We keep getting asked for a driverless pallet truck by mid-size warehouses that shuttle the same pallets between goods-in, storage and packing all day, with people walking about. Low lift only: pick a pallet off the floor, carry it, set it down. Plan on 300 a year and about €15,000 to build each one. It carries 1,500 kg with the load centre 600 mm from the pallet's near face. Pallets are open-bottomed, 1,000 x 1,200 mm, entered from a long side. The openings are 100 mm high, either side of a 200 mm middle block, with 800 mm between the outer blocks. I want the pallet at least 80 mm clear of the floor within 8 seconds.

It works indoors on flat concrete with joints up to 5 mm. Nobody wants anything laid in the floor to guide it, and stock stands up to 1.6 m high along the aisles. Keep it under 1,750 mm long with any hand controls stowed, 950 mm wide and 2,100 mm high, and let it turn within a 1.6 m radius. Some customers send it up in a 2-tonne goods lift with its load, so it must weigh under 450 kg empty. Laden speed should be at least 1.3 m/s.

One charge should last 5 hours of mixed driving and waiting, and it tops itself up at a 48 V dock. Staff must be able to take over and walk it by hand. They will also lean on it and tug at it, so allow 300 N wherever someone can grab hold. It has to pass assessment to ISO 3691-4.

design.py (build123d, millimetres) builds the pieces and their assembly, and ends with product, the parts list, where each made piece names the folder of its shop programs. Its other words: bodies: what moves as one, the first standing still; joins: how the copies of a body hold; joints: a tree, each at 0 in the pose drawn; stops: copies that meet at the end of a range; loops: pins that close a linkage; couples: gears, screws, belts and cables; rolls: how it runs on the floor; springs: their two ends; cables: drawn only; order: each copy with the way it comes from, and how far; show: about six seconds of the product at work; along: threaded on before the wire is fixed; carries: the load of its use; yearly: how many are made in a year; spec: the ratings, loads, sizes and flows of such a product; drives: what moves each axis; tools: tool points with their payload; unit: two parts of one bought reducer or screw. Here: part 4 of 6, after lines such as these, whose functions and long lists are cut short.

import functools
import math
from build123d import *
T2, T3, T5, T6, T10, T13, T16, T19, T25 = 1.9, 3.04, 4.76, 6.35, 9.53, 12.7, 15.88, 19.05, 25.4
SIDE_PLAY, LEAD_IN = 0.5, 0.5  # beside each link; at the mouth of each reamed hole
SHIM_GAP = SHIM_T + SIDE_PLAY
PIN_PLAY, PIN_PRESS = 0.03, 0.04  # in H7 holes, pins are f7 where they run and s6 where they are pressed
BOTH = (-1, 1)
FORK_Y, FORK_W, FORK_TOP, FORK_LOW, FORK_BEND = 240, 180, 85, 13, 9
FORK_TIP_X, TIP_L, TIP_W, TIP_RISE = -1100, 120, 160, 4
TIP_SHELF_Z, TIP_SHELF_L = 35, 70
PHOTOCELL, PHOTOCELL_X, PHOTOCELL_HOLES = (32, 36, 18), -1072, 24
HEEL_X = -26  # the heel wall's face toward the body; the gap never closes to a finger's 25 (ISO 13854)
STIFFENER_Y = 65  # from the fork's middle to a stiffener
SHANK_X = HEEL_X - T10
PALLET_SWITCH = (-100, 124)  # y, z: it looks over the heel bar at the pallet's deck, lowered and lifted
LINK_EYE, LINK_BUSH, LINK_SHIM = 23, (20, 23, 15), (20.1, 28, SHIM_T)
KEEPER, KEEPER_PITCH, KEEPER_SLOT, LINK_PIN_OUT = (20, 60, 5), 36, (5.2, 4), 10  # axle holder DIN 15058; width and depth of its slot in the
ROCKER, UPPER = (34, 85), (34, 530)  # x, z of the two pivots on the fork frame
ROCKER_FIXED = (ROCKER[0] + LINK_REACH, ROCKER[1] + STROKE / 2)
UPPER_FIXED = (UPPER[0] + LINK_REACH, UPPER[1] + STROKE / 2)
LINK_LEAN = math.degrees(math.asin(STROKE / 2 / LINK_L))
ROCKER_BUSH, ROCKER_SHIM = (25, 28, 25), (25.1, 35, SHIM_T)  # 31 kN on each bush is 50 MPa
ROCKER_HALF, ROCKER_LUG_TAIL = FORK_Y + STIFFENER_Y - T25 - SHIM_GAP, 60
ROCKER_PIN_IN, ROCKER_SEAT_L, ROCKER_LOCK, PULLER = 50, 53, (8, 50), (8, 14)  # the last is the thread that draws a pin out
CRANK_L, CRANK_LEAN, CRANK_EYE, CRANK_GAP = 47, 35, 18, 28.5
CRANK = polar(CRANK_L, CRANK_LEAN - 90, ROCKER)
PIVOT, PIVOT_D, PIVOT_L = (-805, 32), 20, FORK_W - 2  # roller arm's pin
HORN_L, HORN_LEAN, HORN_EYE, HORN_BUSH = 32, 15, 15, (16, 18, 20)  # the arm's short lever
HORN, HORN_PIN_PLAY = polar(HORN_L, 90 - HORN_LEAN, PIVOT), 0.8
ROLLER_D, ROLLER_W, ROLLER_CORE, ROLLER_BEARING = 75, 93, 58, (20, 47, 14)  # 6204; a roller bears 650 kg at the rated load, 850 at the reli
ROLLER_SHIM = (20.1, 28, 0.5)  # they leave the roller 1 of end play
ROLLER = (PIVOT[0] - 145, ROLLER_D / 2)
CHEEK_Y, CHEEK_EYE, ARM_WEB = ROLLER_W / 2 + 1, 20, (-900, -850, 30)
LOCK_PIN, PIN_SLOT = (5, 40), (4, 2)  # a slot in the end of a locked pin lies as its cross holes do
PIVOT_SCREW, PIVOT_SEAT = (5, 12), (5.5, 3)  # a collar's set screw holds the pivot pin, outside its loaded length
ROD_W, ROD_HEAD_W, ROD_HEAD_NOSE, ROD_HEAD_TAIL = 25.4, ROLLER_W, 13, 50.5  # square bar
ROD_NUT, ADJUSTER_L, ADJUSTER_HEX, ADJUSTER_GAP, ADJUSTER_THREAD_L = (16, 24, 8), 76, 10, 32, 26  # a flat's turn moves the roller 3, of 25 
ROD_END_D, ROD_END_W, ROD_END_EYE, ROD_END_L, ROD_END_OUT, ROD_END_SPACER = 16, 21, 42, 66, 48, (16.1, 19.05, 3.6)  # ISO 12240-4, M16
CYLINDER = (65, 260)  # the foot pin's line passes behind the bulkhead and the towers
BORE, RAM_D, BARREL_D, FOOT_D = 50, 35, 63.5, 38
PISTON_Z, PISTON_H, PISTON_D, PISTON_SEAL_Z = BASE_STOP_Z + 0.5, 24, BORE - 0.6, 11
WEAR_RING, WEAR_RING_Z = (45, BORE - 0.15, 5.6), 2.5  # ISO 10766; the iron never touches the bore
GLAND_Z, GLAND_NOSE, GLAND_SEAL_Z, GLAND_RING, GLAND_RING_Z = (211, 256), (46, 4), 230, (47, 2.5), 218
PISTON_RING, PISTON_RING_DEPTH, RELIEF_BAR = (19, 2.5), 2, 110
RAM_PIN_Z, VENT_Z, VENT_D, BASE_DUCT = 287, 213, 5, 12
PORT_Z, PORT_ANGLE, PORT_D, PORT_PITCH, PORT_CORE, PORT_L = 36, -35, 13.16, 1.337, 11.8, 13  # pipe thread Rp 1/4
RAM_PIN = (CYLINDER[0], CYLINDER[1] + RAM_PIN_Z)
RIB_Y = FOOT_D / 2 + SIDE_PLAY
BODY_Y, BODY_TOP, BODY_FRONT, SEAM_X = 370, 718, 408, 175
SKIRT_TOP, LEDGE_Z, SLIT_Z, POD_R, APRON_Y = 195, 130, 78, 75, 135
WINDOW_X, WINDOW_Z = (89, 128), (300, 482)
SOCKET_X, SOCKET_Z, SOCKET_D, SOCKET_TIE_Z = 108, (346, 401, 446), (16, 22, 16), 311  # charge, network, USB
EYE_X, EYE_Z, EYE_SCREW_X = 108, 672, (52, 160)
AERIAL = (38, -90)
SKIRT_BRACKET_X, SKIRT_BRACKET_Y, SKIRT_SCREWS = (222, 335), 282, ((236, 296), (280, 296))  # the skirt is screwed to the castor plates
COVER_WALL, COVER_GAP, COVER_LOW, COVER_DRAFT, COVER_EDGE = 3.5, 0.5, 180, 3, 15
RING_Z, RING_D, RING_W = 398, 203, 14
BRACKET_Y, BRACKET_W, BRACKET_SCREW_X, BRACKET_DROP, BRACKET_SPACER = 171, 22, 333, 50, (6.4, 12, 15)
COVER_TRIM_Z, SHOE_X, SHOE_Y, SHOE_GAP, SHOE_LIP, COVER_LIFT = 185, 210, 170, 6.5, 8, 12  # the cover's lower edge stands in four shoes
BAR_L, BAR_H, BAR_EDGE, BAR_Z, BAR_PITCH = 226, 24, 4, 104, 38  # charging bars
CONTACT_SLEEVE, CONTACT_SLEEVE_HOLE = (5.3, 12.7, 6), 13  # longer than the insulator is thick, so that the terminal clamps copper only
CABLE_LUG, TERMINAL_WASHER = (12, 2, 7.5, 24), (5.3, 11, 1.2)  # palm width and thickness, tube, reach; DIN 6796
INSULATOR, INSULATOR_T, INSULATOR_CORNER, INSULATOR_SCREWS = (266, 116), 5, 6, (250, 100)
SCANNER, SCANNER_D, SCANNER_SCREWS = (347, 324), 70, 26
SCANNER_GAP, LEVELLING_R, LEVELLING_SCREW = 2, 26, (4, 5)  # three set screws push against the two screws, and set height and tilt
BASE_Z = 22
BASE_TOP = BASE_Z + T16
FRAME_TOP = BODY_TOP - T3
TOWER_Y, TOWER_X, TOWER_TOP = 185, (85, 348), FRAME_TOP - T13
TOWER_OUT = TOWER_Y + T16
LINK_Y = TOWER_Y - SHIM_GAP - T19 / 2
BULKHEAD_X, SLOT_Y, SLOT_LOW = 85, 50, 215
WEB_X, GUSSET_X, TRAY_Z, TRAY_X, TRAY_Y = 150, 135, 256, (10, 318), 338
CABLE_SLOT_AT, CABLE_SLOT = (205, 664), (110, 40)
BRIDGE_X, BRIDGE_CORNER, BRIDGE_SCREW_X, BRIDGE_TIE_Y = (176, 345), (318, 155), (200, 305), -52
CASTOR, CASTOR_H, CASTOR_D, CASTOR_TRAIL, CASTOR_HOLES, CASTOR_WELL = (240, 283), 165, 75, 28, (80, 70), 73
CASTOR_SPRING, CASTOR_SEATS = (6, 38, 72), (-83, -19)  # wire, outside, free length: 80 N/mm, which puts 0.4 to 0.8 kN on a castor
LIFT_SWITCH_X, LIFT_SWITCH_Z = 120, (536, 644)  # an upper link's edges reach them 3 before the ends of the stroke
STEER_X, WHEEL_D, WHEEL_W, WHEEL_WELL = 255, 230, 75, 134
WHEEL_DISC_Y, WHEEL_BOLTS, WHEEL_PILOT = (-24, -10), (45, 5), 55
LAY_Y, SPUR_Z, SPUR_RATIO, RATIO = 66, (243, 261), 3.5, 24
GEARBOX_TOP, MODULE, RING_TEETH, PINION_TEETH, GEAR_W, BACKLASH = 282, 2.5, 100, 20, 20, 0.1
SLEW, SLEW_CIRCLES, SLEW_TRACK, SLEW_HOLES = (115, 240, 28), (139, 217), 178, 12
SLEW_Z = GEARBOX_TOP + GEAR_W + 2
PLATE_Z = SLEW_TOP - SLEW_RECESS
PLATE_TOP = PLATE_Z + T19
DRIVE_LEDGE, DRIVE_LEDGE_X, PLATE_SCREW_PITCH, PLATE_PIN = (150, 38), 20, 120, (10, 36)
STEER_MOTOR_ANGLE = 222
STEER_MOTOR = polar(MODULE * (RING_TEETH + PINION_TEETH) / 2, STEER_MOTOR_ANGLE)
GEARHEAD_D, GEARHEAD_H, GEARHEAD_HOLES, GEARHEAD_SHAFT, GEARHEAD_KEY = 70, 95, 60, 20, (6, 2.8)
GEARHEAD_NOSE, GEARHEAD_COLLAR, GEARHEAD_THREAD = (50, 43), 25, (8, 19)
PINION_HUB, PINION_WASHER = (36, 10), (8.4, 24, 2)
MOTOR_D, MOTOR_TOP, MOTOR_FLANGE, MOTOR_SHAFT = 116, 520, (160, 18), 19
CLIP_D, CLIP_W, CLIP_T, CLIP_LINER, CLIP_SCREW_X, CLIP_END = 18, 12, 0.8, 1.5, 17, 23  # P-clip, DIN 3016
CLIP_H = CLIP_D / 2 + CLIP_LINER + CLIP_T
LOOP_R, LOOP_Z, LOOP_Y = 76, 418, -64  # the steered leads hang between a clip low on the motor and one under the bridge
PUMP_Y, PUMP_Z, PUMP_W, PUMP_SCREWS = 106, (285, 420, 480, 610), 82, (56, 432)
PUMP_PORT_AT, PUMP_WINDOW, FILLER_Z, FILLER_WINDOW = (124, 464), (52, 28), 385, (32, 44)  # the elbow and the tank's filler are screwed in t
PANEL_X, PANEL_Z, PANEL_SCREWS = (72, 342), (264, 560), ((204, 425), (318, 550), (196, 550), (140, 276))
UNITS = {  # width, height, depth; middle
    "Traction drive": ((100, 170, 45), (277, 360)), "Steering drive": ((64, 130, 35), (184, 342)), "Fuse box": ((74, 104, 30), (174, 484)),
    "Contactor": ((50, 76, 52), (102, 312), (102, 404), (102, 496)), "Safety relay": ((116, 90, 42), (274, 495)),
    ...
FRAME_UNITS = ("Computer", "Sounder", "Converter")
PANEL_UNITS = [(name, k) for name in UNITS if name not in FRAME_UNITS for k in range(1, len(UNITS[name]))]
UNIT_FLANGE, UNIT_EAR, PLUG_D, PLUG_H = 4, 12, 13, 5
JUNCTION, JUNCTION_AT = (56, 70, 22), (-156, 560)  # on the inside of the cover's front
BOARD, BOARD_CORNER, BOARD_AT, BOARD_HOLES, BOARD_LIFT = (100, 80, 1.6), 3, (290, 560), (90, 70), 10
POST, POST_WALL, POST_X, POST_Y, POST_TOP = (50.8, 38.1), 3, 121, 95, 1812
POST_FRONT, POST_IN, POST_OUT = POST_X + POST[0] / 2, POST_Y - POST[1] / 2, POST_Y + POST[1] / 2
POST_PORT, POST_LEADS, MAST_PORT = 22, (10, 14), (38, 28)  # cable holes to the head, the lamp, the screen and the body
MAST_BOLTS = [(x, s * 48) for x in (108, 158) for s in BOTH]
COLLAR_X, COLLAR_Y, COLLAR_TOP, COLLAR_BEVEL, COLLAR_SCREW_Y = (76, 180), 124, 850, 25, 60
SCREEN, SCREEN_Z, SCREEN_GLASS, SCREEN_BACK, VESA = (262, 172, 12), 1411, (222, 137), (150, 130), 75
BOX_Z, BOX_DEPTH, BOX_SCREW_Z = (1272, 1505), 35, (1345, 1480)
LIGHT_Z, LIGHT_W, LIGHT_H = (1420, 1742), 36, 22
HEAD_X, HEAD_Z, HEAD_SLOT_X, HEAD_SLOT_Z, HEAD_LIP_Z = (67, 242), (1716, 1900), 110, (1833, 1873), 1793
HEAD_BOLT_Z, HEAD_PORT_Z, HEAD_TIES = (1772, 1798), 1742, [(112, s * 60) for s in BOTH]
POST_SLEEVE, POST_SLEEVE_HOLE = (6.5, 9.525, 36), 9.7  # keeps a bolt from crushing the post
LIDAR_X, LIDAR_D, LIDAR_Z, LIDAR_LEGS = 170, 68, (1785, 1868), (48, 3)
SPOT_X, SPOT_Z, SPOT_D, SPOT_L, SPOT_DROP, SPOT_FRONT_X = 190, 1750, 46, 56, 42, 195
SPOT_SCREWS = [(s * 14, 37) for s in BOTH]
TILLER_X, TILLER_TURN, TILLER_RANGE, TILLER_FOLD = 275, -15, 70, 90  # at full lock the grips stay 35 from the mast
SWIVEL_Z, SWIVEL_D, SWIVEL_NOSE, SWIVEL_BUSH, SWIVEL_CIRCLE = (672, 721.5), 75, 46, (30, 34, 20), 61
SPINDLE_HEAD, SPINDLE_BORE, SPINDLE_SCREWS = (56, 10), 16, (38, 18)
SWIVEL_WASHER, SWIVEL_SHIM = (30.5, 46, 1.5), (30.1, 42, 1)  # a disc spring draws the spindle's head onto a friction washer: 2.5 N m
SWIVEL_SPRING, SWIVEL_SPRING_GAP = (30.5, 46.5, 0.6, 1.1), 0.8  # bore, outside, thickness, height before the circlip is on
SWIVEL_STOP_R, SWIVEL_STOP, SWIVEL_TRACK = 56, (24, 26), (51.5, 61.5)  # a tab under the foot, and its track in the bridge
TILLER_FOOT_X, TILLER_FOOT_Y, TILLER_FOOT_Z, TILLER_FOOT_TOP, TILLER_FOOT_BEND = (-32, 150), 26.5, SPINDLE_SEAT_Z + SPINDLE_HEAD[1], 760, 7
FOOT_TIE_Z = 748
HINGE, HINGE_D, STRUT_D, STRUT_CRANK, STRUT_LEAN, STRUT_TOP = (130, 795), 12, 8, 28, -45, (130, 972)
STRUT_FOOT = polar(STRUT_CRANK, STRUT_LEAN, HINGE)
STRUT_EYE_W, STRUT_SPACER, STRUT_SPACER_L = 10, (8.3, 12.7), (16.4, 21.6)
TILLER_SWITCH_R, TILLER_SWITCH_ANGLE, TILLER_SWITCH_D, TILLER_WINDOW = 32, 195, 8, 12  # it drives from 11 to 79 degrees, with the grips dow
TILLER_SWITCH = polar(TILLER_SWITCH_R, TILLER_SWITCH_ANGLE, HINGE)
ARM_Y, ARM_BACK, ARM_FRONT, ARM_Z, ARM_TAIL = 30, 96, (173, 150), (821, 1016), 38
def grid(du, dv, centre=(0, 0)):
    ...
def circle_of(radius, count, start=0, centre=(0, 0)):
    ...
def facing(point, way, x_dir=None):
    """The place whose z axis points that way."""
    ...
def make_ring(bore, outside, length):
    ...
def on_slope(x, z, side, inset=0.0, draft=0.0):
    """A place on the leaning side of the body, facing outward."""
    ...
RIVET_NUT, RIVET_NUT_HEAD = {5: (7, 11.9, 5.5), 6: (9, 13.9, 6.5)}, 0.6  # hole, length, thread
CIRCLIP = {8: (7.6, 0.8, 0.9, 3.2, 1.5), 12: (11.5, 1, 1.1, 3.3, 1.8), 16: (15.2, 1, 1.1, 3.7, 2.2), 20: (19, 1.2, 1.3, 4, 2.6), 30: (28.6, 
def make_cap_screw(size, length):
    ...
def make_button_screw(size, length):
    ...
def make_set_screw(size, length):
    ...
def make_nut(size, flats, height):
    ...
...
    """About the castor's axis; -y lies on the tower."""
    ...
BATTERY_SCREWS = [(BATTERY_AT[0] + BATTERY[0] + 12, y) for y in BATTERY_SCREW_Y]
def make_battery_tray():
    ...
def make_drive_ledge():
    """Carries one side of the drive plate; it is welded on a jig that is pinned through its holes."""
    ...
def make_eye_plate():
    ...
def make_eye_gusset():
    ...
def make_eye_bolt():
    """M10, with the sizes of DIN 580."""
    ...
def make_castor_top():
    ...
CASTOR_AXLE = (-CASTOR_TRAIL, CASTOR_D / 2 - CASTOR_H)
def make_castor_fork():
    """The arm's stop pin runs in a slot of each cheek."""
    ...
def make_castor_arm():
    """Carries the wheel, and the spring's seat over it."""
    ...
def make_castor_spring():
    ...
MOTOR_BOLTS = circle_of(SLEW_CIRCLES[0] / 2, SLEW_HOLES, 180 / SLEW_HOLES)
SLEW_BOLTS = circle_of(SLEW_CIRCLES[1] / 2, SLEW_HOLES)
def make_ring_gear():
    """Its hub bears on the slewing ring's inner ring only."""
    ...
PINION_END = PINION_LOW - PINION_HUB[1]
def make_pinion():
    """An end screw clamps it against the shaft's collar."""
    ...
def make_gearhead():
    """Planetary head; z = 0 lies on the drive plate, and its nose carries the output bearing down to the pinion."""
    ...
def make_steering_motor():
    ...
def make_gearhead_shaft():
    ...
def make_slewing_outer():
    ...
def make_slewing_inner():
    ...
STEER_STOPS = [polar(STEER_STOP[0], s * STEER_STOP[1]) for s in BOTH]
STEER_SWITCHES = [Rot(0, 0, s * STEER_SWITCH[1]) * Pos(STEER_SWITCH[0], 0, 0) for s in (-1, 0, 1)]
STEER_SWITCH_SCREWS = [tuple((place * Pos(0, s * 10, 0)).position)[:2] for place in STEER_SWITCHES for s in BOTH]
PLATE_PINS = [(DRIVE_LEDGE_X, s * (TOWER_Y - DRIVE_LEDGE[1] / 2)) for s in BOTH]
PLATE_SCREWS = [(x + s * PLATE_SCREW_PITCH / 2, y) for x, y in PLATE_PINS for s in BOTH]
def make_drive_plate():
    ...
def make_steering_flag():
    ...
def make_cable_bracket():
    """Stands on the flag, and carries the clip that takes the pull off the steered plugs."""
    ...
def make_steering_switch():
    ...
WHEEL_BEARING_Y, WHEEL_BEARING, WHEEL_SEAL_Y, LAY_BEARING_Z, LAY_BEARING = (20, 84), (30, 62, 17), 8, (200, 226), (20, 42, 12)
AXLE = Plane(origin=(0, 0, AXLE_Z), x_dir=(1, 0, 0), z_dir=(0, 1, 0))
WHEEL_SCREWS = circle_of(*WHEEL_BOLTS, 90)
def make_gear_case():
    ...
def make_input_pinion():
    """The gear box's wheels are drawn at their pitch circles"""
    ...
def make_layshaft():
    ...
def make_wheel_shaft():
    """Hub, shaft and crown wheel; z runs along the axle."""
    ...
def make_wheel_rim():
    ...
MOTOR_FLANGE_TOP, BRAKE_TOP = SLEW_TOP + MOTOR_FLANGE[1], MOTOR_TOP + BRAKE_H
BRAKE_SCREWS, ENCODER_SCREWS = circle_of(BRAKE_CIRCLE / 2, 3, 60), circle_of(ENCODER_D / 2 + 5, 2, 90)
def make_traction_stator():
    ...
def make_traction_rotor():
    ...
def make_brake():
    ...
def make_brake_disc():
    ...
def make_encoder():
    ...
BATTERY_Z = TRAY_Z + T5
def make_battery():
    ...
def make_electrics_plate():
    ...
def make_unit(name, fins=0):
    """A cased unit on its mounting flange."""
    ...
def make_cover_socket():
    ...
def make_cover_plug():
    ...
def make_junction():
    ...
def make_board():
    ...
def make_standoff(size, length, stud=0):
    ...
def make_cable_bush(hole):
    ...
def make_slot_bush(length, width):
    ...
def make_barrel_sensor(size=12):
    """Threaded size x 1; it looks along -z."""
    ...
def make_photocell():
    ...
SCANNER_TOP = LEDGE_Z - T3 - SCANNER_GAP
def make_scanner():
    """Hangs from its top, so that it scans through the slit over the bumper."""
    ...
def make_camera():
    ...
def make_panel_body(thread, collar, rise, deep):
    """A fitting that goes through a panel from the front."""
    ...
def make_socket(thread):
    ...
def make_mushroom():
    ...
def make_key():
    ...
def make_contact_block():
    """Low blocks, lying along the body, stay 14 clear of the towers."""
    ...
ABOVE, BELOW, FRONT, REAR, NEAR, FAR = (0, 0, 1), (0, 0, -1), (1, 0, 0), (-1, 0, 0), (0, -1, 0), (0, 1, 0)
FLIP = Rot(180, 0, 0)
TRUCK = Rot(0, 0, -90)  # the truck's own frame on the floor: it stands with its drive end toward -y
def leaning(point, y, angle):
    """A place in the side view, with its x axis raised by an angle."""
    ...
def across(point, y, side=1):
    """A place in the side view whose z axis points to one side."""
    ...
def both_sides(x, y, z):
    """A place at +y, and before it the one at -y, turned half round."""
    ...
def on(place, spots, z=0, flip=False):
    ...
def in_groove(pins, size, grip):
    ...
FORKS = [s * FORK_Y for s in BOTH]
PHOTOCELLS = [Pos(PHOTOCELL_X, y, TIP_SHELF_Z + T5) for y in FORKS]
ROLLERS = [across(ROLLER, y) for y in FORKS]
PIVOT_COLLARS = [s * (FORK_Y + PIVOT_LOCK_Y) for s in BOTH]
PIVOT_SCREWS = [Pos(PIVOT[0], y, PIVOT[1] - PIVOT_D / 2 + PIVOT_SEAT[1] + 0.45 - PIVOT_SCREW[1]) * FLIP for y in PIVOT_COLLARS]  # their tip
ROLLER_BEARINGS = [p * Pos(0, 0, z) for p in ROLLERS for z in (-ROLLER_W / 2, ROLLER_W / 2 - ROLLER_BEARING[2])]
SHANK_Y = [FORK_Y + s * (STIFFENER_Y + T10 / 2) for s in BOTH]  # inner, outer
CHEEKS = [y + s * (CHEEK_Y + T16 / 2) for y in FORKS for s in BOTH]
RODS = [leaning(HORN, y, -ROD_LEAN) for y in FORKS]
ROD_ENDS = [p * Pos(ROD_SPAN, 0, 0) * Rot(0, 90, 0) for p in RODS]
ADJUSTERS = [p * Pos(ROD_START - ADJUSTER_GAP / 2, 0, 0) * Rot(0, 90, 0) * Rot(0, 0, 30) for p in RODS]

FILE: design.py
LINK_PINS = [facing((x, s * TOWER_OUT, z), (0, s, 0), away) for (x, z), away in ((UPPER, FRONT), (UPPER_FIXED, ABOVE), (ROCKER_FIXED, ABOVE)) for s in BOTH]
CRANK_PINS = [across(CRANK, s * (FORK_Y + CRANK_GAP / 2 + T13), s) for s in BOTH]
CYLINDER_PINS = [facing((x, -RIB_Y - T13, z), NEAR, FRONT) for x, z in (CYLINDER, RAM_PIN)]
CYLINDER_AT = Pos(CYLINDER[0], 0, CYLINDER[1])
ELBOWS = [CYLINDER_AT * facing(PORT_WAY * BARREL_D / 2 + (0, 0, PORT_Z), PORT_WAY, ABOVE), facing(PUMP_PORT, FRONT, NEAR)]
VENT = CYLINDER_AT * facing((BARREL_D / 2, 0, VENT_Z), FRONT)
FILLER = facing((PUMP_X + TANK_PORT.X, PUMP_Y, FILLER_Z), FRONT, ABOVE)
CASTORS = [Pos(CASTOR[0], s * CASTOR[1], CASTOR_H) for s in BOTH]
CASTOR_WHEELS = [p * across(CASTOR_AXLE, 0) for p in CASTORS]
DRIVE = Pos(STEER_X, 0, 0)
HUB = DRIVE * AXLE.location
GEARHEAD = DRIVE * Pos(*STEER_MOTOR, PLATE_TOP)
PINION_TURN = Rot(0, 0, STEER_MOTOR_ANGLE * (1 + RING_TEETH / PINION_TEETH) + 180 + 180 / PINION_TEETH)  # a gap meets a tooth
PINION = DRIVE * Pos(*STEER_MOTOR, 0) * PINION_TURN
PINION_WASHER_AT = PINION * Pos(0, 0, PINION_END) * FLIP
CLIPS = [DRIVE * facing((LOOP_R + CLIP_H, 0, LOOP_Z), REAR, FAR), DRIVE * facing((LOOP_R, LOOP_Y, TOWER_TOP), BELOW, REAR)]
SWIVEL = Pos(TILLER_X, 0, 0)
TILLER = SWIVEL * Rot(0, 0, TILLER_TURN)
STRUT_WAY = Vector(STRUT_FOOT[0] - STRUT_TOP[0], 0, STRUT_FOOT[1] - STRUT_TOP[1]).normalized()
STRUT = TILLER * facing((STRUT_TOP[0], 0, STRUT_TOP[1]), STRUT_WAY, Vector(FAR).cross(STRUT_WAY))
HINGE_PIN, *STRUT_PINS = [TILLER * across(p, -TILLER_GRIP / 2, -1) for p in (HINGE, STRUT_FOOT, STRUT_TOP)]
SENSORS = [facing((SHANK_X + 0.5, *PALLET_SWITCH), FRONT), *(across((LIFT_SWITCH_X, z), TOWER_Y - 0.5) for z in LIFT_SWITCH_Z), TILLER * across(TILLER_SWITCH, 0.1 - TILLER_FOOT_Y)]
SENSOR_NUTS = [p * Pos(0, 0, wall) for p, wall in zip(SENSORS, (T10 - 0.5, T16 + 0.5, T16 + 0.5, T5 - 0.1))]
SCANNERS = [Pos(SCANNER[0], s * SCANNER[1], SCANNER_TOP) * Rot(0, 0, -s * BEVEL_ANGLE) for s in BOTH]
INSULATOR_AT = facing((BODY_FRONT - T3 - INSULATOR_T, 0, BAR_Z), FRONT, FAR)
INSULATOR_STUDS = on(INSULATOR_AT, grid(*INSULATOR_SCREWS), INSULATOR_T + T3, True)
CONTACT_SLEEVES = on(INSULATOR_AT, BAR_TERMINALS, INSULATOR_T, True)
CABLE_LUGS = [p * Pos(0, 0, CONTACT_SLEEVE[2]) for p in CONTACT_SLEEVES]
TERMINAL_WASHERS = [p * Pos(0, 0, CABLE_LUG[1]) for p in CABLE_LUGS]
SHOES = [Pos(SHOE_X, s * (BODY_Y - T3), 0) * Rot(0, 0, -90 * s) for s in BOTH] + [Pos(BODY_FRONT - T3, s * SHOE_Y, 0) * Rot(0, 0, 180) for s in BOTH]
TOWER_BUSHES = [facing((CABLE_SLOT_AT[0], s * TOWER_OUT, CABLE_SLOT_AT[1]), (0, s, 0), FRONT) for s in BOTH]
SOCKETS = [socket_place(z).location for z in SOCKET_Z]

BUTTONS = [place.location for place in BUTTON_PLACES]
STOP_BUTTONS = [BUTTONS[0], BUTTONS[3]]
EYES = [on_slope(0, EYE_Z, s).location for s in BOTH]
UNIT_AT = {(name, k): facing((UNITS[name][k][0], -TOWER_OUT - T6, UNITS[name][k][1]), NEAR, FRONT) for name, k in PANEL_UNITS} | {
    ("Computer", 1): facing((BULKHEAD_X + T13, *UNITS["Computer"][1]), FRONT, FAR), ("Converter", 1): facing((UNITS["Converter"][1][0], -TOWER_Y, UNITS["Converter"][1][1]), FAR, REAR),
    ("Sounder", 1): facing((UNITS["Sounder"][1][0], TOWER_OUT, UNITS["Sounder"][1][1]), FAR, REAR)}
COVER_PLUG_AT = UNIT_AT["Cover socket", 1] * Pos(0, 0, UNIT_FLANGE + UNITS["Cover socket"][0][2])
JUNCTION_PLACE = on_front(*JUNCTION_AT, COVER_WALL).location
BOARD_PLACE = facing((BOARD_AT[0], TOWER_OUT + BOARD_LIFT, BOARD_AT[1]), FAR, REAR)
SCREEN_AT = facing((POST_FRONT + RIVET_NUT_HEAD, 0, SCREEN_Z), FRONT, FAR)
POST_SLEEVES = [across((POST_X, z), s * (POST_IN + POST_WALL), s) for s in BOTH for z in HEAD_BOLT_Z]
LIGHTS = [facing((POST_X, s * (POST_OUT + RIVET_NUT_HEAD), sum(LIGHT_Z) / 2), (0, s, 0), (-s, 0, 0)) for s in BOTH]
SPOTS = [facing((SPOT_X, s * POST_IN, SPOT_Z), (0, s, 0), (-s, 0, 0)) for s in BOTH] + [facing((SPOT_FRONT_X, 0, HEAD_Z[0]), BELOW, NEAR)]
BOX_NUTS = on(SCREEN_AT, [(s * POST_Y, z - SCREEN_Z) for s in BOTH for z in BOX_SCREW_Z], -RIVET_NUT_HEAD)
LIGHT_NUTS = [across((POST_X, z), s * POST_OUT, s) for s in BOTH for z in LIGHT_SCREW_Z]
TIE_SCREWS = [socket_place(SOCKET_TIE_Z).location, *on(Pos(), HEAD_TIES, HEAD_SLOT_Z[0] - T3, True), TILLER * facing((TILLER_FOOT_X[1], 0, FOOT_TIE_Z), FRONT),
              facing((BRIDGE_X[1], BRIDGE_TIE_Y, TOWER_TOP + T13 / 2), FRONT)]  # cable ties hang on them
CLINCH_NUTS = {  # size, places
    "Battery nut": (6, on(Pos(), BATTERY_SCREWS, TRAY_Z, True)),
    "Cover nut": (6, on(Pos(), BRACKET_SCREWS, BRACKET_TOP - T3, True)),
    "Hatch nut": (4, on(Pos(), HATCH_SCREWS, FRAME_TOP, True)),
    "Head nut": (6, [across((POST_X, z), s * HEAD_IN, -s) for s in BOTH for z in HEAD_BOLT_Z]),
    "Pan nut": (4, [across(p, s * (HEAD_IN - 0.1 - T2), -s) for s in BOTH for p in PAN_SCREWS]),
    "Projector nut": (4, [q for p, sheet in zip(SPOTS, (T3, T3, T2)) for q in on(p, SPOT_SCREWS, -sheet, True)]),
    "Tie nut": (4, [p * Pos(0, 0, -sheet) * FLIP for p, sheet in zip(TIE_SCREWS, (T2, T3, T3))]),
}

CAP, BUTTON = "ISO4762", "ISO7380"
SCREWS = {  # standard, size, length, places
    "Photocell screw": (CAP, 4, 14, [q for p in PHOTOCELLS for q in on(p, circle_of(PHOTOCELL_HOLES / 2, 2, 90), -T5, True)]),
    "Pump screw": (CAP, 10, 30, [facing((BULKHEAD_X + T13, *p), FRONT) for p in PUMP_HOLES]),
    "Keeper screw": (BUTTON, 8, 16, [q for p in LINK_PINS for q in on(p, KEEPER_HOLES, KEEPER[2])]),
    "Castor screw": (CAP, 8, 16, [q for p in CASTORS for q in on(p, grid(*CASTOR_HOLES), -5, True)]),
    "Slewing ring screw": (CAP, 8, 35, on(DRIVE, SLEW_BOLTS, SLEW_Z + 8.6, True)),
    "Motor screw": (CAP, 8, 80, on(DRIVE, MOTOR_BOLTS[1:-1], MOTOR_FLANGE_TOP)),
    "Flag screw": (CAP, 8, 90, on(DRIVE, MOTOR_BOLTS[:: SLEW_HOLES - 1], MOTOR_FLANGE_TOP + T6 + T5)),
    "Clip screw": (BUTTON, 5, 8, [p * Pos(CLIP_SCREW_X, 0, 2 * CLIP_T + 0.2) for p in CLIPS]),
    "Steering stop": (CAP, 8, 14, on(DRIVE, STEER_STOPS, PLATE_TOP)),
    "Steering switch screw": (CAP, 4, 20, on(DRIVE, STEER_SWITCH_SCREWS, PLATE_TOP + 10)),
    "Gearhead screw": (CAP, 6, 20, on(GEARHEAD, grid(GEARHEAD_HOLES, GEARHEAD_HOLES), 10)),
    "Pinion screw": (CAP, GEARHEAD_THREAD[0], 16, [PINION_WASHER_AT * Pos(0, 0, PINION_WASHER[2])]),
    "Drive plate screw": (CAP, 12, 35, on(DRIVE, PLATE_SCREWS, PLATE_TOP)),
    "Wheel screw": (CAP, 10, 25, on(HUB, WHEEL_SCREWS, WHEEL_DISC_Y[0], True)),
    "Brake screw": (CAP, 5, 60, on(DRIVE, BRAKE_SCREWS, BRAKE_TOP)),
    "Encoder screw": (CAP, 4, 10, on(DRIVE, ENCODER_SCREWS, BRAKE_TOP + 2)),
    "Panel screw": (CAP, 6, 16, [across(p, -TOWER_OUT - T6, -1) for p in PANEL_SCREWS]),
    "Unit screw": (CAP, 4, 10, [q for key in PANEL_UNITS for q in on(UNIT_AT[key], unit_holes(key[0], 0), UNIT_FLANGE)]),
    "Control screw": (CAP, 4, 12, [q for name in FRAME_UNITS for q in on(UNIT_AT[name, 1], unit_holes(name, 0), UNIT_FLANGE)]),
    "Board screw": (BUTTON, 4, 8, on(BOARD_PLACE, grid(*BOARD_HOLES), BOARD[2])),
    "Battery screw": (CAP, 6, 14, on(Pos(), BATTERY_SCREWS, BATTERY_Z + 4)),
    "Scanner screw": (CAP, 5, 12, [q for p in SCANNERS for q in on(p, circle_of(SCANNER_SCREWS / 2, 2), SCANNER_GAP + T3)]),
    "Skirt screw": (CAP, 8, 16, [Pos(x, s * y, CASTOR_H + T13 + T5) for s in BOTH for x, y in SKIRT_SCREWS]),
    "Hatch screw": (BUTTON, 4, 8, on(Pos(), HATCH_SCREWS, BODY_TOP + T2)),
    "Bar screw": (CAP, 5, 12, on(INSULATOR_AT, [(y, z - BAR_Z) for y, z in BAR_SCREWS], 0, True)),
    "Terminal screw": (CAP, 5, 16, [p * Pos(0, 0, TERMINAL_WASHER[2]) for p in TERMINAL_WASHERS]),
    "Shell screw": (BUTTON, 6, 12, [q for p in EYES for q in on(p, [(x, 0) for x in EYE_SCREW_X])] + [Pos(SHELL_FOOT_SCREW[0], s * SHELL_FOOT_SCREW[1], BASE_TOP + T3) for s in BOTH]),
    "Bridge screw": (BUTTON, 8, 25, on(Pos(), BRIDGE_SCREWS, FRAME_TOP)),
    "Deck screw": (BUTTON, 6, 12, on(Pos(), DECK_SCREWS, BODY_TOP)),
    "Cover screw": (BUTTON, 6, 25, on(Pos(), BRACKET_SCREWS, BODY_TOP)),
    "Swivel screw": (CAP, 6, 40, on(SWIVEL, circle_of(SWIVEL_CIRCLE / 2, 4, 45), SWIVEL_Z[0], True)),
    "Reader screw": (CAP, 3, 25, on(SWIVEL, [(-SWIVEL_CIRCLE / 2, s * 7) for s in BOTH], SWIVEL_Z[0] - 16, True)),
    "Tiller foot screw": (CAP, 6, 14, on(TILLER, grid(*SPINDLE_SCREWS), TILLER_FOOT_Z + T5)),
    "Handle screw": (BUTTON, 6, 10, [TILLER * across(p, s * ARM_Y, s) for p in HANDLE_SCREWS for s in BOTH]),
    "Mast screw": (CAP, 10, 30, on(Pos(), MAST_BOLTS, MAST_FOOT_TOP)),
    "Collar screw": (BUTTON, 5, 12, [facing((COLLAR_X[0], s * COLLAR_SCREW_Y, BODY_TOP + T13 / 2), REAR) for s in BOTH]),
    "Screen box screw": (BUTTON, 6, 16, [p * Pos(0, 0, RIVET_NUT_HEAD + T2) for p in BOX_NUTS]),
    "Screen screw": (BUTTON, 4, 10, on(SCREEN_AT, grid(VESA, VESA), 0, True)),
    "Light screw": (BUTTON, 5, 16, [p * Pos(0, 0, RIVET_NUT_HEAD + 3) for p in LIGHT_NUTS]),
    "Head screw": (BUTTON, 6, 50, [p * Pos(0, 0, POST_SLEEVE[2]) for p in POST_SLEEVES]),
    "Pan screw": (BUTTON, 4, 8, [across(p, s * POST_IN, s) for s in BOTH for p in PAN_SCREWS]),
    "Standoff screw": (BUTTON, 4, 10, on(Pos(), LIDAR_FEET, HEAD_Z[0], True) + on(Pos(), LIDAR_FEET, LIDAR_PLATE_Z + T3)),
    "Lidar screw": (CAP, 4, 10, on(Pos(LIDAR_X, 0, LIDAR_PLATE_Z), circle_of(22, 2, 90), 0, True)),
    "Projector screw": (BUTTON, 4, 8, [q for p in SPOTS for q in on(p, SPOT_SCREWS, 2)]),
    "Tie screw": (BUTTON, 4, 8, TIE_SCREWS),
}


def screws(name):
    standard, size, length, places = SCREWS[name]
    return [TRUCK * place * (make_cap_screw if standard == CAP else make_button_screw)(size, length) for place in places]


def clinch_nuts(name):
    size, places = CLINCH_NUTS[name]
    return [TRUCK * place * make_clinch_nut(size) for place in places]


if __name__ == "__main__":
    fork, fork_tip, stiffener, cheek, crank = make_fork(), make_fork_tip(), make_stiffener(), make_arm_cheek(), make_crank()
    link_pin, lock_pin, tower = make_link_pin(), make_spring_pin(*LOCK_PIN), make_tower()
    assembly = Compound(children=[
        TRUCK * Pos(0, 0, BASE_Z) * make_base_plate(),  # Base plate-1
        *[TRUCK * Pos(0, s * (TOWER_Y + T16 / 2), 0) * tower for s in BOTH],  # Tower
        TRUCK * Pos(BULKHEAD_X, 0, 0) * make_bulkhead(),  # Bulkhead-1
        *[TRUCK * Pos(0, s * (RIB_Y + T13 / 2), 0) * make_foot_lug() for s in BOTH],  # Foot lug
        TRUCK * Pos(0, 0, TOWER_TOP) * make_mast_plate(),  # Mast plate-1
        *[TRUCK * p * make_side_web() for p in both_sides(WEB_X + T13 / 2, TOWER_OUT, 0)],  # Side web
        *[TRUCK * p * Pos(0, 0, T13 / 2) * Rot(a, 0, 0) * make_castor_plate() for p, a in zip(CASTORS, (180, 0))],  # Castor plate
        TRUCK * Pos(0, 0, TRAY_Z) * make_battery_tray(),  # Battery tray-1
        *clinch_nuts("Battery nut"),  # Battery nut
        *[TRUCK * p * make_slot_bush(*CABLE_SLOT) for p in TOWER_BUSHES],  # Tower cable bush
        *[TRUCK * Pos(POST_X, s * POST_Y, TOWER_TOP) * FLIP * make_slot_bush(*MAST_PORT) for s in BOTH],  # Mast cable bush
        *[TRUCK * DRIVE * Pos(*p, PLATE_Z) * make_drive_ledge() for p in PLATE_PINS],  # Drive ledge
        *[TRUCK * p * make_eye_gusset() for p in both_sides(GUSSET_X, 0, 0)],  # Eye gusset
        *[TRUCK * p * Pos(0, 0, -T3) * make_eye_plate() for p in EYES],  # Eye plate
        TRUCK * make_bumper_carrier(),  # Bumper carrier-1
        TRUCK * make_safety_edge(),  # Safety edge-1
        *[TRUCK * p * make_castor_top() for p in CASTORS],  # Castor top
        *[TRUCK * p * make_castor_fork() for p in CASTORS],  # Castor fork
        *[TRUCK * p * make_castor_arm() for p in CASTORS],  # Castor arm
        *[TRUCK * p * Pos(0, 0, CASTOR_SEATS[0]) * make_castor_spring() for p in CASTORS],  # Castor spring
        *[TRUCK * p * make_ring(12.05, 59, 40.9) for p in (q * Pos(0, 0, -20.45) for q in CASTOR_WHEELS)],  # Castor wheel
        *[TRUCK * p * make_tread(59, CASTOR_D, 40) for p in CASTOR_WHEELS],  # Castor tread
        *screws("Castor screw"),  # Castor screw

        TRUCK * Pos(HEEL_X, 0, 0) * make_heel_wall(),  # Heel wall-1
        *[TRUCK * Pos(0, y, 0) * fork for y in FORKS],  # Fork
        *[TRUCK * Pos(FORK_TIP_X + TIP_L, y, 0) * fork_tip for y in FORKS],  # Fork tip
        *[TRUCK * Pos(FORK_TIP_X, y, TIP_SHELF_Z) * make_tip_shelf() for y in FORKS],  # Tip shelf
        *[TRUCK * Pos(0, y + s * (STIFFENER_Y + T10 / 2), 0) * stiffener for y in FORKS for s in BOTH],  # Stiffener
        *[TRUCK * Pos(0, s * (ROCKER_HALF + SHIM_GAP + T25 / 2), 0) * make_rocker_lug() for s in BOTH],  # Rocker lug
        *[TRUCK * Pos(0, s * (TOWER_Y + T16 / 2), 0) * make_link_lug() for s in BOTH],  # Link lug
        *[TRUCK * Pos(0, s * (RIB_Y + T13 / 2), 0) * make_pocket_rib() for s in BOTH],  # Pocket rib
        *[TRUCK * Pos(0, s * SHANK_Y[0], 0) * make_inner_shank() for s in BOTH],  # Inner shank
        *[TRUCK * Pos(0, s * SHANK_Y[1], 0) * make_outer_shank() for s in BOTH],  # Outer shank
        TRUCK * Pos(0, 0, RAM_PIN[1]) * make_heel_rib(),  # Heel rib-1
        TRUCK * make_heel_bar(),  # Heel bar-1
        *[TRUCK * p * make_photocell() for p in PHOTOCELLS],  # Photocell
        *screws("Photocell screw"),  # Photocell screw
        TRUCK * SENSORS[0] * make_barrel_sensor(),  # Pallet switch-1
        *[TRUCK * p * make_barrel_sensor() for p in SENSORS[1:3]],  # Proximity switch
        *[TRUCK * p * make_nut(12, 17, 4) for p in SENSOR_NUTS[:3]],  # Switch nut

        TRUCK * across(ROCKER, 0) * make_rocker_shaft(),  # Rocker shaft-1
        *[TRUCK * leaning(ROCKER, s * LINK_Y, LINK_LEAN) * make_rocker_arm() for s in BOTH],  # Rocker arm
        *[TRUCK * leaning(ROCKER, y + s * (CRANK_GAP + T13) / 2, CRANK_LEAN - 90) * crank for y in FORKS for s in BOTH],  # Crank
        *[TRUCK * across(ROCKER, s * (ROCKER_HALF + SHIM_GAP + (T25 - ROCKER_BUSH[2]) / 2), s) * make_ring(ROCKER_BUSH[0], ROCKER_BUSH[1] + PIN_PRESS, ROCKER_BUSH[2]) for s in BOTH],  # Rocker bush
        *[TRUCK * across(ROCKER, s * (ROCKER_HALF + SIDE_PLAY / 2), s) * make_ring(*ROCKER_SHIM) for s in BOTH],  # Rocker shim
        *[TRUCK * across(ROCKER, s * ROCKER_HALF, s) * make_rocker_pin() for s in BOTH],  # Rocker pin
        *[TRUCK * leaning(ROCKER, y, 0) * make_spring_pin(*ROCKER_LOCK) for y in FORKS],  # Rocker lock pin
        *[TRUCK * leaning(UPPER, s * LINK_Y, LINK_LEAN) * make_upper_link() for s in BOTH],  # Upper link
        *[TRUCK * p * Pos(0, 0, -T16 - SHIM_GAP) * make_link_bush() for p in LINK_PINS],  # Link bush
        *[TRUCK * p * link_pin for p in LINK_PINS],  # Link pin
        *[TRUCK * p * make_keeper() for p in LINK_PINS],  # Keeper
        *screws("Keeper screw"),  # Keeper screw
        *[TRUCK * p * Pos(0, 0, SIDE_PLAY / 2 - LINK_GRIP) * make_ring(*LINK_SHIM) for p in LINK_PINS],  # Link shim
        *[TRUCK * p * make_circlip(20) for p in in_groove(LINK_PINS, 20, LINK_GRIP)],  # Link circlip
        *[TRUCK * p * make_crank_pin() for p in CRANK_PINS],  # Crank pin
        *[TRUCK * p * make_circlip(16) for p in in_groove(CRANK_PINS, 16, CRANK_GRIP)],  # Crank circlip
        *[TRUCK * p * make_push_rod() for p in RODS],  # Push rod
        *[TRUCK * p * make_rod_head() for p in RODS],  # Rod head
        *[TRUCK * across(HORN, y + s * ROD_HEAD_W / 2, -s) * make_ring(*HORN_BUSH) for y in FORKS for s in BOTH],  # Rod bush
        *[TRUCK * p * make_rod_end() for p in ROD_ENDS],  # Rod end
        *[TRUCK * p * make_rod_end_ball() for p in ROD_ENDS],  # Rod end ball
        *[TRUCK * p * Pos(0, 0, -ROD_END_OUT) * Rot(0, 0, 30) * make_nut(*ROD_NUT) for p in ROD_ENDS],  # Rod nut
        *[TRUCK * p * make_adjuster() for p in ADJUSTERS],  # Adjuster
        *[TRUCK * p * Pos(0, 0, ADJUSTER_GAP / 2 - ROD_NUT[2]) * make_nut(*ROD_NUT) for p in ADJUSTERS],  # Adjuster nut
        *[TRUCK * p * Pos(0, 0, -ADJUSTER_GAP / 2) * make_nut(*ROD_NUT) for p in ADJUSTERS],  # Left-hand nut
        *[TRUCK * across(CRANK, y + s * ROD_END_W / 2, s) * make_rod_end_spacer() for y in FORKS for s in BOTH],  # Rod end spacer
        *[TRUCK * Pos(0, y, 0) * cheek for y in CHEEKS],  # Arm cheek
        *[TRUCK * Pos(0, y, ARM_WEB[2]) * make_arm_web() for y in FORKS],  # Arm web
        *[TRUCK * across(PIVOT, y - LINK_BUSH[2] / 2) * make_ring(*LINK_BUSH) for y in CHEEKS],  # Arm bush
        *[TRUCK * across(HORN, y) * make_horn_pin() for y in FORKS],  # Horn pin
        *[TRUCK * across(PIVOT, y) * make_pivot_pin() for y in FORKS],  # Pivot pin
        *[TRUCK * Pos(0, y, 0) * make_pivot_collar() for y in PIVOT_COLLARS],  # Pivot collar
        *[TRUCK * p * make_set_screw(*PIVOT_SCREW) for p in PIVOT_SCREWS],  # Pivot set screw
        *[TRUCK * p * make_roller_axle() for p in ROLLERS],  # Roller axle
        *[TRUCK * leaning(ROLLER, y, 0) * lock_pin for y in CHEEKS],  # Axle lock pin
        *[TRUCK * p * make_roller_core() for p in ROLLERS],  # Roller core
        *[TRUCK * p * make_tread(ROLLER_CORE, ROLLER_D, ROLLER_W) for p in ROLLERS],  # Roller tread
        *[TRUCK * p * make_ring(ROLLER_BEARING[0], 28.6, ROLLER_BEARING[2]) for p in ROLLER_BEARINGS],  # Roller bearing inner
        *[TRUCK * p * make_ring(28.7, *ROLLER_BEARING[1:]) for p in ROLLER_BEARINGS],  # Roller bearing outer
        *[TRUCK * p * Pos(0, 0, ROLLER_BEARING[2] - ROLLER_W / 2) * make_roller_spacer() for p in ROLLERS],  # Roller spacer
        *[TRUCK * p * Pos(0, 0, z) * make_ring(*ROLLER_SHIM) for p in ROLLERS for z in (-ROLLER_W / 2 - ROLLER_SHIM[2], ROLLER_W / 2)],  # Roller shim

        TRUCK * CYLINDER_AT * make_cylinder_base(),  # Cylinder base-1
        TRUCK * CYLINDER_AT * make_cylinder_barrel(),  # Cylinder barrel-1
        TRUCK * CYLINDER_AT * make_gland(),  # Gland-1
        TRUCK * CYLINDER_AT * Pos(0, 0, GLAND_RING_Z + 1.65) * make_o_ring(*GLAND_RING),  # Gland O-ring-1
        TRUCK * CYLINDER_AT * Pos(0, 0, GLAND_SEAL_Z + 8) * FLIP * make_u_cup(RAM_D, 45),  # Rod seal-1
        TRUCK * CYLINDER_AT * Pos(0, 0, GLAND_Z[1] - 5) * make_u_cup(RAM_D, 45, 5),  # Wiper-1
        TRUCK * CYLINDER_AT * make_ram(),  # Ram-1
        TRUCK * CYLINDER_AT * Pos(0, 0, PISTON_Z) * make_piston(),  # Piston-1
        TRUCK * CYLINDER_AT * Pos(0, 0, PISTON_Z + PISTON_H - PISTON_RING_DEPTH / 2) * make_o_ring(*PISTON_RING),  # Piston O-ring-1
        TRUCK * CYLINDER_AT * Pos(0, 0, PISTON_Z + PISTON_SEAL_Z + 8) * FLIP * make_u_cup(40, BORE),  # Piston seal-1
        TRUCK * CYLINDER_AT * Pos(0, 0, PISTON_Z + WEAR_RING_Z) * make_wear_ring(),  # Wear ring-1
        TRUCK * VENT * make_vent_fitting(),  # Vent fitting-1
        *[TRUCK * p * make_cylinder_pin() for p in CYLINDER_PINS],  # Cylinder pin
        *[TRUCK * p * make_pin_stop() for p in CYLINDER_PINS],  # Pin stop
        *[TRUCK * p * make_circlip(20) for p in in_groove(CYLINDER_PINS, 20, CYLINDER_GRIP)],  # Cylinder circlip
        *[TRUCK * p * make_elbow() for p in ELBOWS],  # Elbow
        TRUCK * make_valve_block(),  # Valve block-1
        TRUCK * Pos(PUMP_X, PUMP_Y, PUMP_Z[2]) * make_pump_motor(),  # Pump motor-1
        TRUCK * Pos(PUMP_X, PUMP_Y, PUMP_Z[0]) * make_tank(),  # Oil tank-1
        TRUCK * FILLER * make_filler(),  # Filler-1
        *screws("Pump screw"),  # Pump screw

        TRUCK * DRIVE * Pos(0, 0, PLATE_Z) * make_drive_plate(),  # Drive plate-1
        *[TRUCK * DRIVE * Pos(*p, PLATE_TOP - PLATE_PIN[1] / 2) * make_spring_pin(*PLATE_PIN) for p in PLATE_PINS],  # Drive plate pin
        *screws("Drive plate screw"),  # Drive plate screw
        TRUCK * DRIVE * Pos(0, 0, SLEW_Z) * make_slewing_outer(),  # Slewing ring outer-1
        TRUCK * DRIVE * Pos(0, 0, SLEW_Z) * make_slewing_inner(),  # Slewing ring inner-1
        *screws("Slewing ring screw"),  # Slewing ring screw
        TRUCK * DRIVE * Pos(0, 0, GEARBOX_TOP) * make_ring_gear(),  # Ring gear-1

        TRUCK * PINION * make_pinion(),  # Steering pinion-1
        TRUCK * PINION_WASHER_AT * make_ring(*PINION_WASHER),  # Pinion washer-1
        *screws("Pinion screw"),  # Pinion screw
        TRUCK * GEARHEAD * make_gearhead(),  # Steering gearhead-1
        TRUCK * GEARHEAD * Pos(0, 0, GEARHEAD_H) * make_steering_motor(),  # Steering motor-1
        TRUCK * PINION * make_gearhead_shaft(),  # Gearhead shaft-1
        *screws("Gearhead screw"),  # Gearhead screw
        *[TRUCK * DRIVE * p * Pos(0, 0, PLATE_TOP) * make_steering_switch() for p in STEER_SWITCHES],  # Steering switch
        *screws("Steering switch screw"),  # Steering switch screw
        *screws("Steering stop"),  # Steering stop
        TRUCK * DRIVE * Pos(0, 0, MOTOR_FLANGE_TOP) * make_steering_flag(),  # Steering flag-1
        *screws("Flag screw"),  # Flag screw
        TRUCK * DRIVE * make_cable_bracket(),  # Cable bracket-1
        *[TRUCK * p * make_clip_band() for p in CLIPS],  # Cable clip
        *[TRUCK * p * make_clip_liner() for p in CLIPS],  # Cable clip liner
        *screws("Clip screw"),  # Clip screw
        TRUCK * DRIVE * make_gear_case(),  # Gear case-1
        TRUCK * DRIVE * make_input_pinion(),  # Input pinion-1
        TRUCK * DRIVE * Pos(0, LAY_Y, 0) * make_layshaft(),  # Layshaft-1
        *[TRUCK * DRIVE * Pos(0, LAY_Y, z) * make_ring(*LAY_BEARING) for z in LAY_BEARING_Z],  # Layshaft bearing
        TRUCK * HUB * make_wheel_shaft(),  # Wheel shaft-1
        *[TRUCK * HUB * Pos(0, 0, y) * make_ring(*WHEEL_BEARING) for y in WHEEL_BEARING_Y],  # Wheel bearing
        TRUCK * HUB * Pos(0, 0, WHEEL_SEAL_Y) * make_u_cup(40, WHEEL_BEARING[1]),  # Wheel seal-1
        TRUCK * HUB * make_wheel_rim(),  # Wheel rim-1
        TRUCK * HUB * make_tread(184, WHEEL_D, WHEEL_W),  # Drive tyre-1
        *screws("Wheel screw"),  # Wheel screw
        TRUCK * DRIVE * make_traction_stator(),  # Traction stator-1
        TRUCK * DRIVE * make_traction_rotor(),  # Traction rotor-1
        *screws("Motor screw"),  # Motor screw
        TRUCK * DRIVE * Pos(0, 0, MOTOR_TOP) * make_brake(),  # Brake-1
        TRUCK * DRIVE * Pos(0, 0, MOTOR_TOP) * make_brake_disc(),  # Brake disc-1
        *screws("Brake screw"),  # Brake screw
        TRUCK * DRIVE * Pos(0, 0, BRAKE_TOP) * make_encoder(),  # Encoder-1
        *screws("Encoder screw"),  # Encoder screw

        TRUCK * make_battery(),  # Battery-1
        *screws("Battery screw"),  # Battery screw
        TRUCK * Pos(0, -TOWER_OUT, 0) * make_electrics_plate(),  # Electrics plate-1
        *screws("Panel screw"),  # Panel screw
        TRUCK * UNIT_AT["Traction drive", 1] * make_unit("Traction drive", 9),  # Traction drive-1
        TRUCK * UNIT_AT["Steering drive", 1] * make_unit("Steering drive", 5),  # Steering drive-1
        TRUCK * UNIT_AT["Fuse box", 1] * make_unit("Fuse box"),  # Fuse box-1
        *[TRUCK * UNIT_AT["Contactor", k] * make_unit("Contactor") for k in (1, 2, 3)],  # Contactor
        TRUCK * UNIT_AT["Safety relay", 1] * make_unit("Safety relay"),  # Safety relay-1
        TRUCK * UNIT_AT["Drive fuse box", 1] * make_unit("Drive fuse box"),  # Drive fuse box-1
        TRUCK * UNIT_AT["Minus bar", 1] * make_unit("Minus bar"),  # Minus bar-1
        TRUCK * UNIT_AT["Precharge relay", 1] * make_unit("Precharge relay"),  # Precharge relay-1
        TRUCK * UNIT_AT["Pilot relay", 1] * make_unit("Pilot relay"),  # Pilot relay-1
        TRUCK * UNIT_AT["Cover socket", 1] * make_cover_socket(),  # Cover socket-1
        TRUCK * COVER_PLUG_AT * make_cover_plug(),  # Cover plug-1
        *screws("Unit screw"),  # Unit screw
        TRUCK * UNIT_AT["Computer", 1] * make_unit("Computer", 9),  # Computer-1
        TRUCK * UNIT_AT["Converter", 1] * make_unit("Converter", 7),  # Converter-1
        TRUCK * UNIT_AT["Sounder", 1] * make_unit("Sounder"),  # Sounder-1
        *screws("Control screw"),  # Control screw
        TRUCK * BOARD_PLACE * make_board(),  # Output board-1
        *[TRUCK * p * make_standoff(4, BOARD_LIFT, 8) for p in on(BOARD_PLACE, grid(*BOARD_HOLES), -BOARD_LIFT)],  # Board standoff
        *screws("Board screw"),  # Board screw

        TRUCK * make_shell(),  # Shell-1
        TRUCK * make_skirt(),  # Skirt-1
        *[TRUCK * Pos(0, 0, (LEDGE_Z + SLIT_Z) / 2) * Rot(a, 0, 0) * make_corner_pod() for a in (0, 180)],  # Corner pod
        *[TRUCK * Pos(0, 0, (LEDGE_Z + SLIT_Z) / 2) * Rot(a, 0, 0) * make_pod_front() for a in (0, 180)],  # Pod front
        *[TRUCK * Pos(0, 0, LEDGE_Z - T3 / 2) * Rot(a, 0, 0) * make_pod_lid() for a in (0, 180)],  # Pod lid
        *[TRUCK * p * make_cover_shoe() for p in SHOES],  # Cover shoe
        *[TRUCK * Pos(0, 0, CASTOR_H + T13 + T5 / 2) * Rot(a, 0, 0) * make_skirt_bracket() for a in (180, 0)],  # Skirt bracket
        *screws("Skirt screw"),  # Skirt screw
        *[TRUCK * p * make_rear_panel() for p in both_sides(T2 / 2, 0, 0)],  # Rear panel
        TRUCK * Pos(0, 0, BODY_TOP) * make_hatch(),  # Hatch-1
        *clinch_nuts("Hatch nut"),  # Hatch nut
        *screws("Hatch screw"),  # Hatch screw
        TRUCK * socket_place(WINDOW_Z[0] - 12).location * make_socket_panel(),  # Socket panel-1
        *screws("Shell screw"),  # Shell screw
        *[TRUCK * p * Pos(EYE_X, 0, 0) * make_eye_bolt() for p in EYES],  # Lifting eye
        *[TRUCK * p * make_scanner() for p in SCANNERS],  # Obstacle scanner
        *screws("Scanner screw"),  # Scanner screw
        *[TRUCK * Pos(x, -s * y, SCANNER_TOP + LEVELLING_SCREW[1]) * make_set_screw(*LEVELLING_SCREW) for s in BOTH for x, y in LEVELLING_HOLES],  # Levelling screw
        TRUCK * INSULATOR_AT * make_insulator(),  # Insulator-1
        *[TRUCK * p * make_clinch_stud(5, 15) for p in INSULATOR_STUDS],  # Insulator stud
        *[TRUCK * p * Pos(0, 0, T3 + INSULATOR_T) * make_lock_nut(5, 8, 4.7, 1.5) for p in INSULATOR_STUDS],  # Insulator nut
        *[TRUCK * INSULATOR_AT * Pos(0, k * BAR_PITCH, INSULATOR_T) * make_charging_bar() for k in (-1, 0, 1)],  # Charging bar
        *screws("Bar screw"),  # Bar screw
        *[TRUCK * p * make_contact_sleeve() for p in CONTACT_SLEEVES],  # Contact sleeve
        *[TRUCK * p * make_cable_lug() for p in CABLE_LUGS],  # Cable lug
        *[TRUCK * p * make_ring(*TERMINAL_WASHER) for p in TERMINAL_WASHERS],  # Terminal washer
        *screws("Terminal screw"),  # Terminal screw
        TRUCK * SOCKETS[0] * make_socket(SOCKET_D[0]),  # Charge socket-1
        TRUCK * SOCKETS[1] * make_socket(SOCKET_D[1]),  # Network socket-1
        TRUCK * SOCKETS[2] * make_socket(SOCKET_D[2]),  # USB socket-1
        *[TRUCK * p * Pos(0, 0, -T2 - 2.5) * make_nut(16, 19, 2.5) for p in SOCKETS[::2]],  # Socket nut
        TRUCK * SOCKETS[1] * Pos(0, 0, -T2 - 3) * make_nut(22, 25, 3),  # Network socket nut-1
        TRUCK * Pos(*AERIAL, BODY_TOP) * make_panel_body(12, 26, 14, 12),  # Aerial-1
        TRUCK * Pos(*AERIAL, FRAME_TOP - 4) * make_nut(12, 17, 4),  # Aerial nut-1
        TRUCK * make_cover(),  # Cover-1
        *[TRUCK * Pos(0, s * BRACKET_Y, 0) * make_cover_bracket() for s in BOTH],  # Cover bracket
        *clinch_nuts("Cover nut"),  # Cover nut
        *[TRUCK * Pos(*p, BRACKET_TOP) * make_ring(*BRACKET_SPACER) for p in BRACKET_SCREWS],  # Cover spacer
        *screws("Cover screw"),  # Cover screw
        TRUCK * on_front(0, RING_Z).location * make_ring(RING_D - 2 * RING_W, RING_D, 2),  # Light ring-1
        TRUCK * CAMERA_PLACE.location * make_camera(),  # Depth camera-1
        TRUCK * JUNCTION_PLACE * make_junction(),  # Cover junction-1
        *[TRUCK * p * make_panel_body(22, 29.5, 11, 16) for p in STOP_BUTTONS],  # Stop button
        *[TRUCK * p * make_mushroom() for p in STOP_BUTTONS],  # Stop button head
        TRUCK * BUTTONS[1] * make_panel_body(22, 29.5, 14, 16),  # Start button-1
        TRUCK * BUTTONS[2] * make_panel_body(22, 29.5, 9, 16),  # Key switch-1
        TRUCK * BUTTONS[2] * make_key(),  # Key-1
        *[TRUCK * p * Pos(0, 0, -COVER_WALL - 3) * make_nut(22, 27, 3) for p in BUTTONS],  # Button nut
        *[TRUCK * p * make_contact_block() for p in STOP_BUTTONS],  # Stop contacts
        TRUCK * BUTTONS[1] * make_contact_block(),  # Start contacts-1
        TRUCK * BUTTONS[2] * make_contact_block(),  # Key contacts-1

        TRUCK * Pos(0, 0, TOWER_TOP) * make_bridge(),  # Bridge-1
        *screws("Bridge screw"),  # Bridge screw
        TRUCK * Pos(0, 0, FRAME_TOP) * make_deck(),  # Deck-1
        *screws("Deck screw"),  # Deck screw
        TRUCK * SWIVEL * make_swivel_housing(),  # Swivel housing-1
        *screws("Swivel screw"),  # Swivel screw
        *[TRUCK * SWIVEL * Pos(0, 0, z) * make_ring(*SWIVEL_BUSH) for z in (SWIVEL_Z[0] + 0.5, SWIVEL_Z[1] - SWIVEL_BUSH[2] - 0.5)],  # Swivel bush
        TRUCK * TILLER * make_spindle(),  # Spindle-1
        TRUCK * SWIVEL * Pos(0, 0, SWIVEL_Z[1]) * make_ring(*SWIVEL_WASHER),  # Friction washer-1
        TRUCK * TILLER * Pos(0, 0, SWIVEL_Z[0] - SWIVEL_SPRING_GAP) * make_disc_spring(*SWIVEL_SPRING),  # Swivel spring-1
        TRUCK * TILLER * Pos(0, 0, SPINDLE_CLIP_Z + CIRCLIP[30][1]) * make_ring(*SWIVEL_SHIM),  # Swivel shim-1
        TRUCK * TILLER * Pos(0, 0, SPINDLE_CLIP_Z) * make_circlip(30),  # Spindle circlip-1
        TRUCK * TILLER * Pos(0, 0, SWIVEL_Z[0] - 14) * make_ring(30, 41, 8),  # Magnet ring-1
        TRUCK * SWIVEL * Pos(0, 0, SWIVEL_Z[0]) * make_angle_reader(),  # Angle reader-1
        *screws("Reader screw"),  # Reader screw
        TRUCK * TILLER * make_tiller_foot(),  # Tiller foot-1
        TRUCK * TILLER * Pos(TILLER_FOOT_X[1], 0, 0) * make_foot_end(),  # Foot end-1
        *screws("Tiller foot screw"),  # Tiller foot screw
        TRUCK * TILLER * Pos(SWIVEL_STOP_R, 0, TILLER_FOOT_Z) * make_swivel_stop(),  # Swivel stop-1
        TRUCK * TILLER * Pos(0, 0, TILLER_FOOT_Z + T5) * make_cable_bush(SPINDLE_BORE),  # Tiller cable bush-1
        *[TRUCK * TILLER * Pos(0, s * (TILLER_FOOT_Y - T5 / 2), 0) * make_tiller_lug() for s in BOTH],  # Tiller lug
        TRUCK * SENSORS[3] * make_barrel_sensor(TILLER_SWITCH_D),  # Tiller switch-1
        TRUCK * SENSOR_NUTS[3] * make_nut(TILLER_SWITCH_D, 13, 3),  # Tiller switch nut-1
        *[TRUCK * TILLER * Pos(0, s * (ARM_Y - T3 / 2), 0) * make_tiller_cheek() for s in BOTH],  # Tiller cheek
        TRUCK * TILLER * leaning((ARM_FRONT[0], ARM_Z[0]), 0, ARM_LEAN) * make_tiller_front(),  # Tiller front-1
        TRUCK * TILLER * make_tiller_back(),  # Tiller back-1
        TRUCK * HINGE_PIN * make_hinge_pin(),  # Hinge pin-1
        TRUCK * in_groove([HINGE_PIN], HINGE_D, TILLER_GRIP)[0] * make_circlip(HINGE_D),  # Hinge circlip-1
        *[TRUCK * p * make_strut_pin() for p in STRUT_PINS],  # Strut pin
        *[TRUCK * p * make_circlip(STRUT_D) for p in in_groove(STRUT_PINS, STRUT_D, TILLER_GRIP)],  # Strut circlip
        *[TRUCK * TILLER * across(STRUT_FOOT, s * (STRUT_EYE_W / 2 + 0.1), s) * make_lower_strut_spacer() for s in BOTH],  # Lower strut spacer
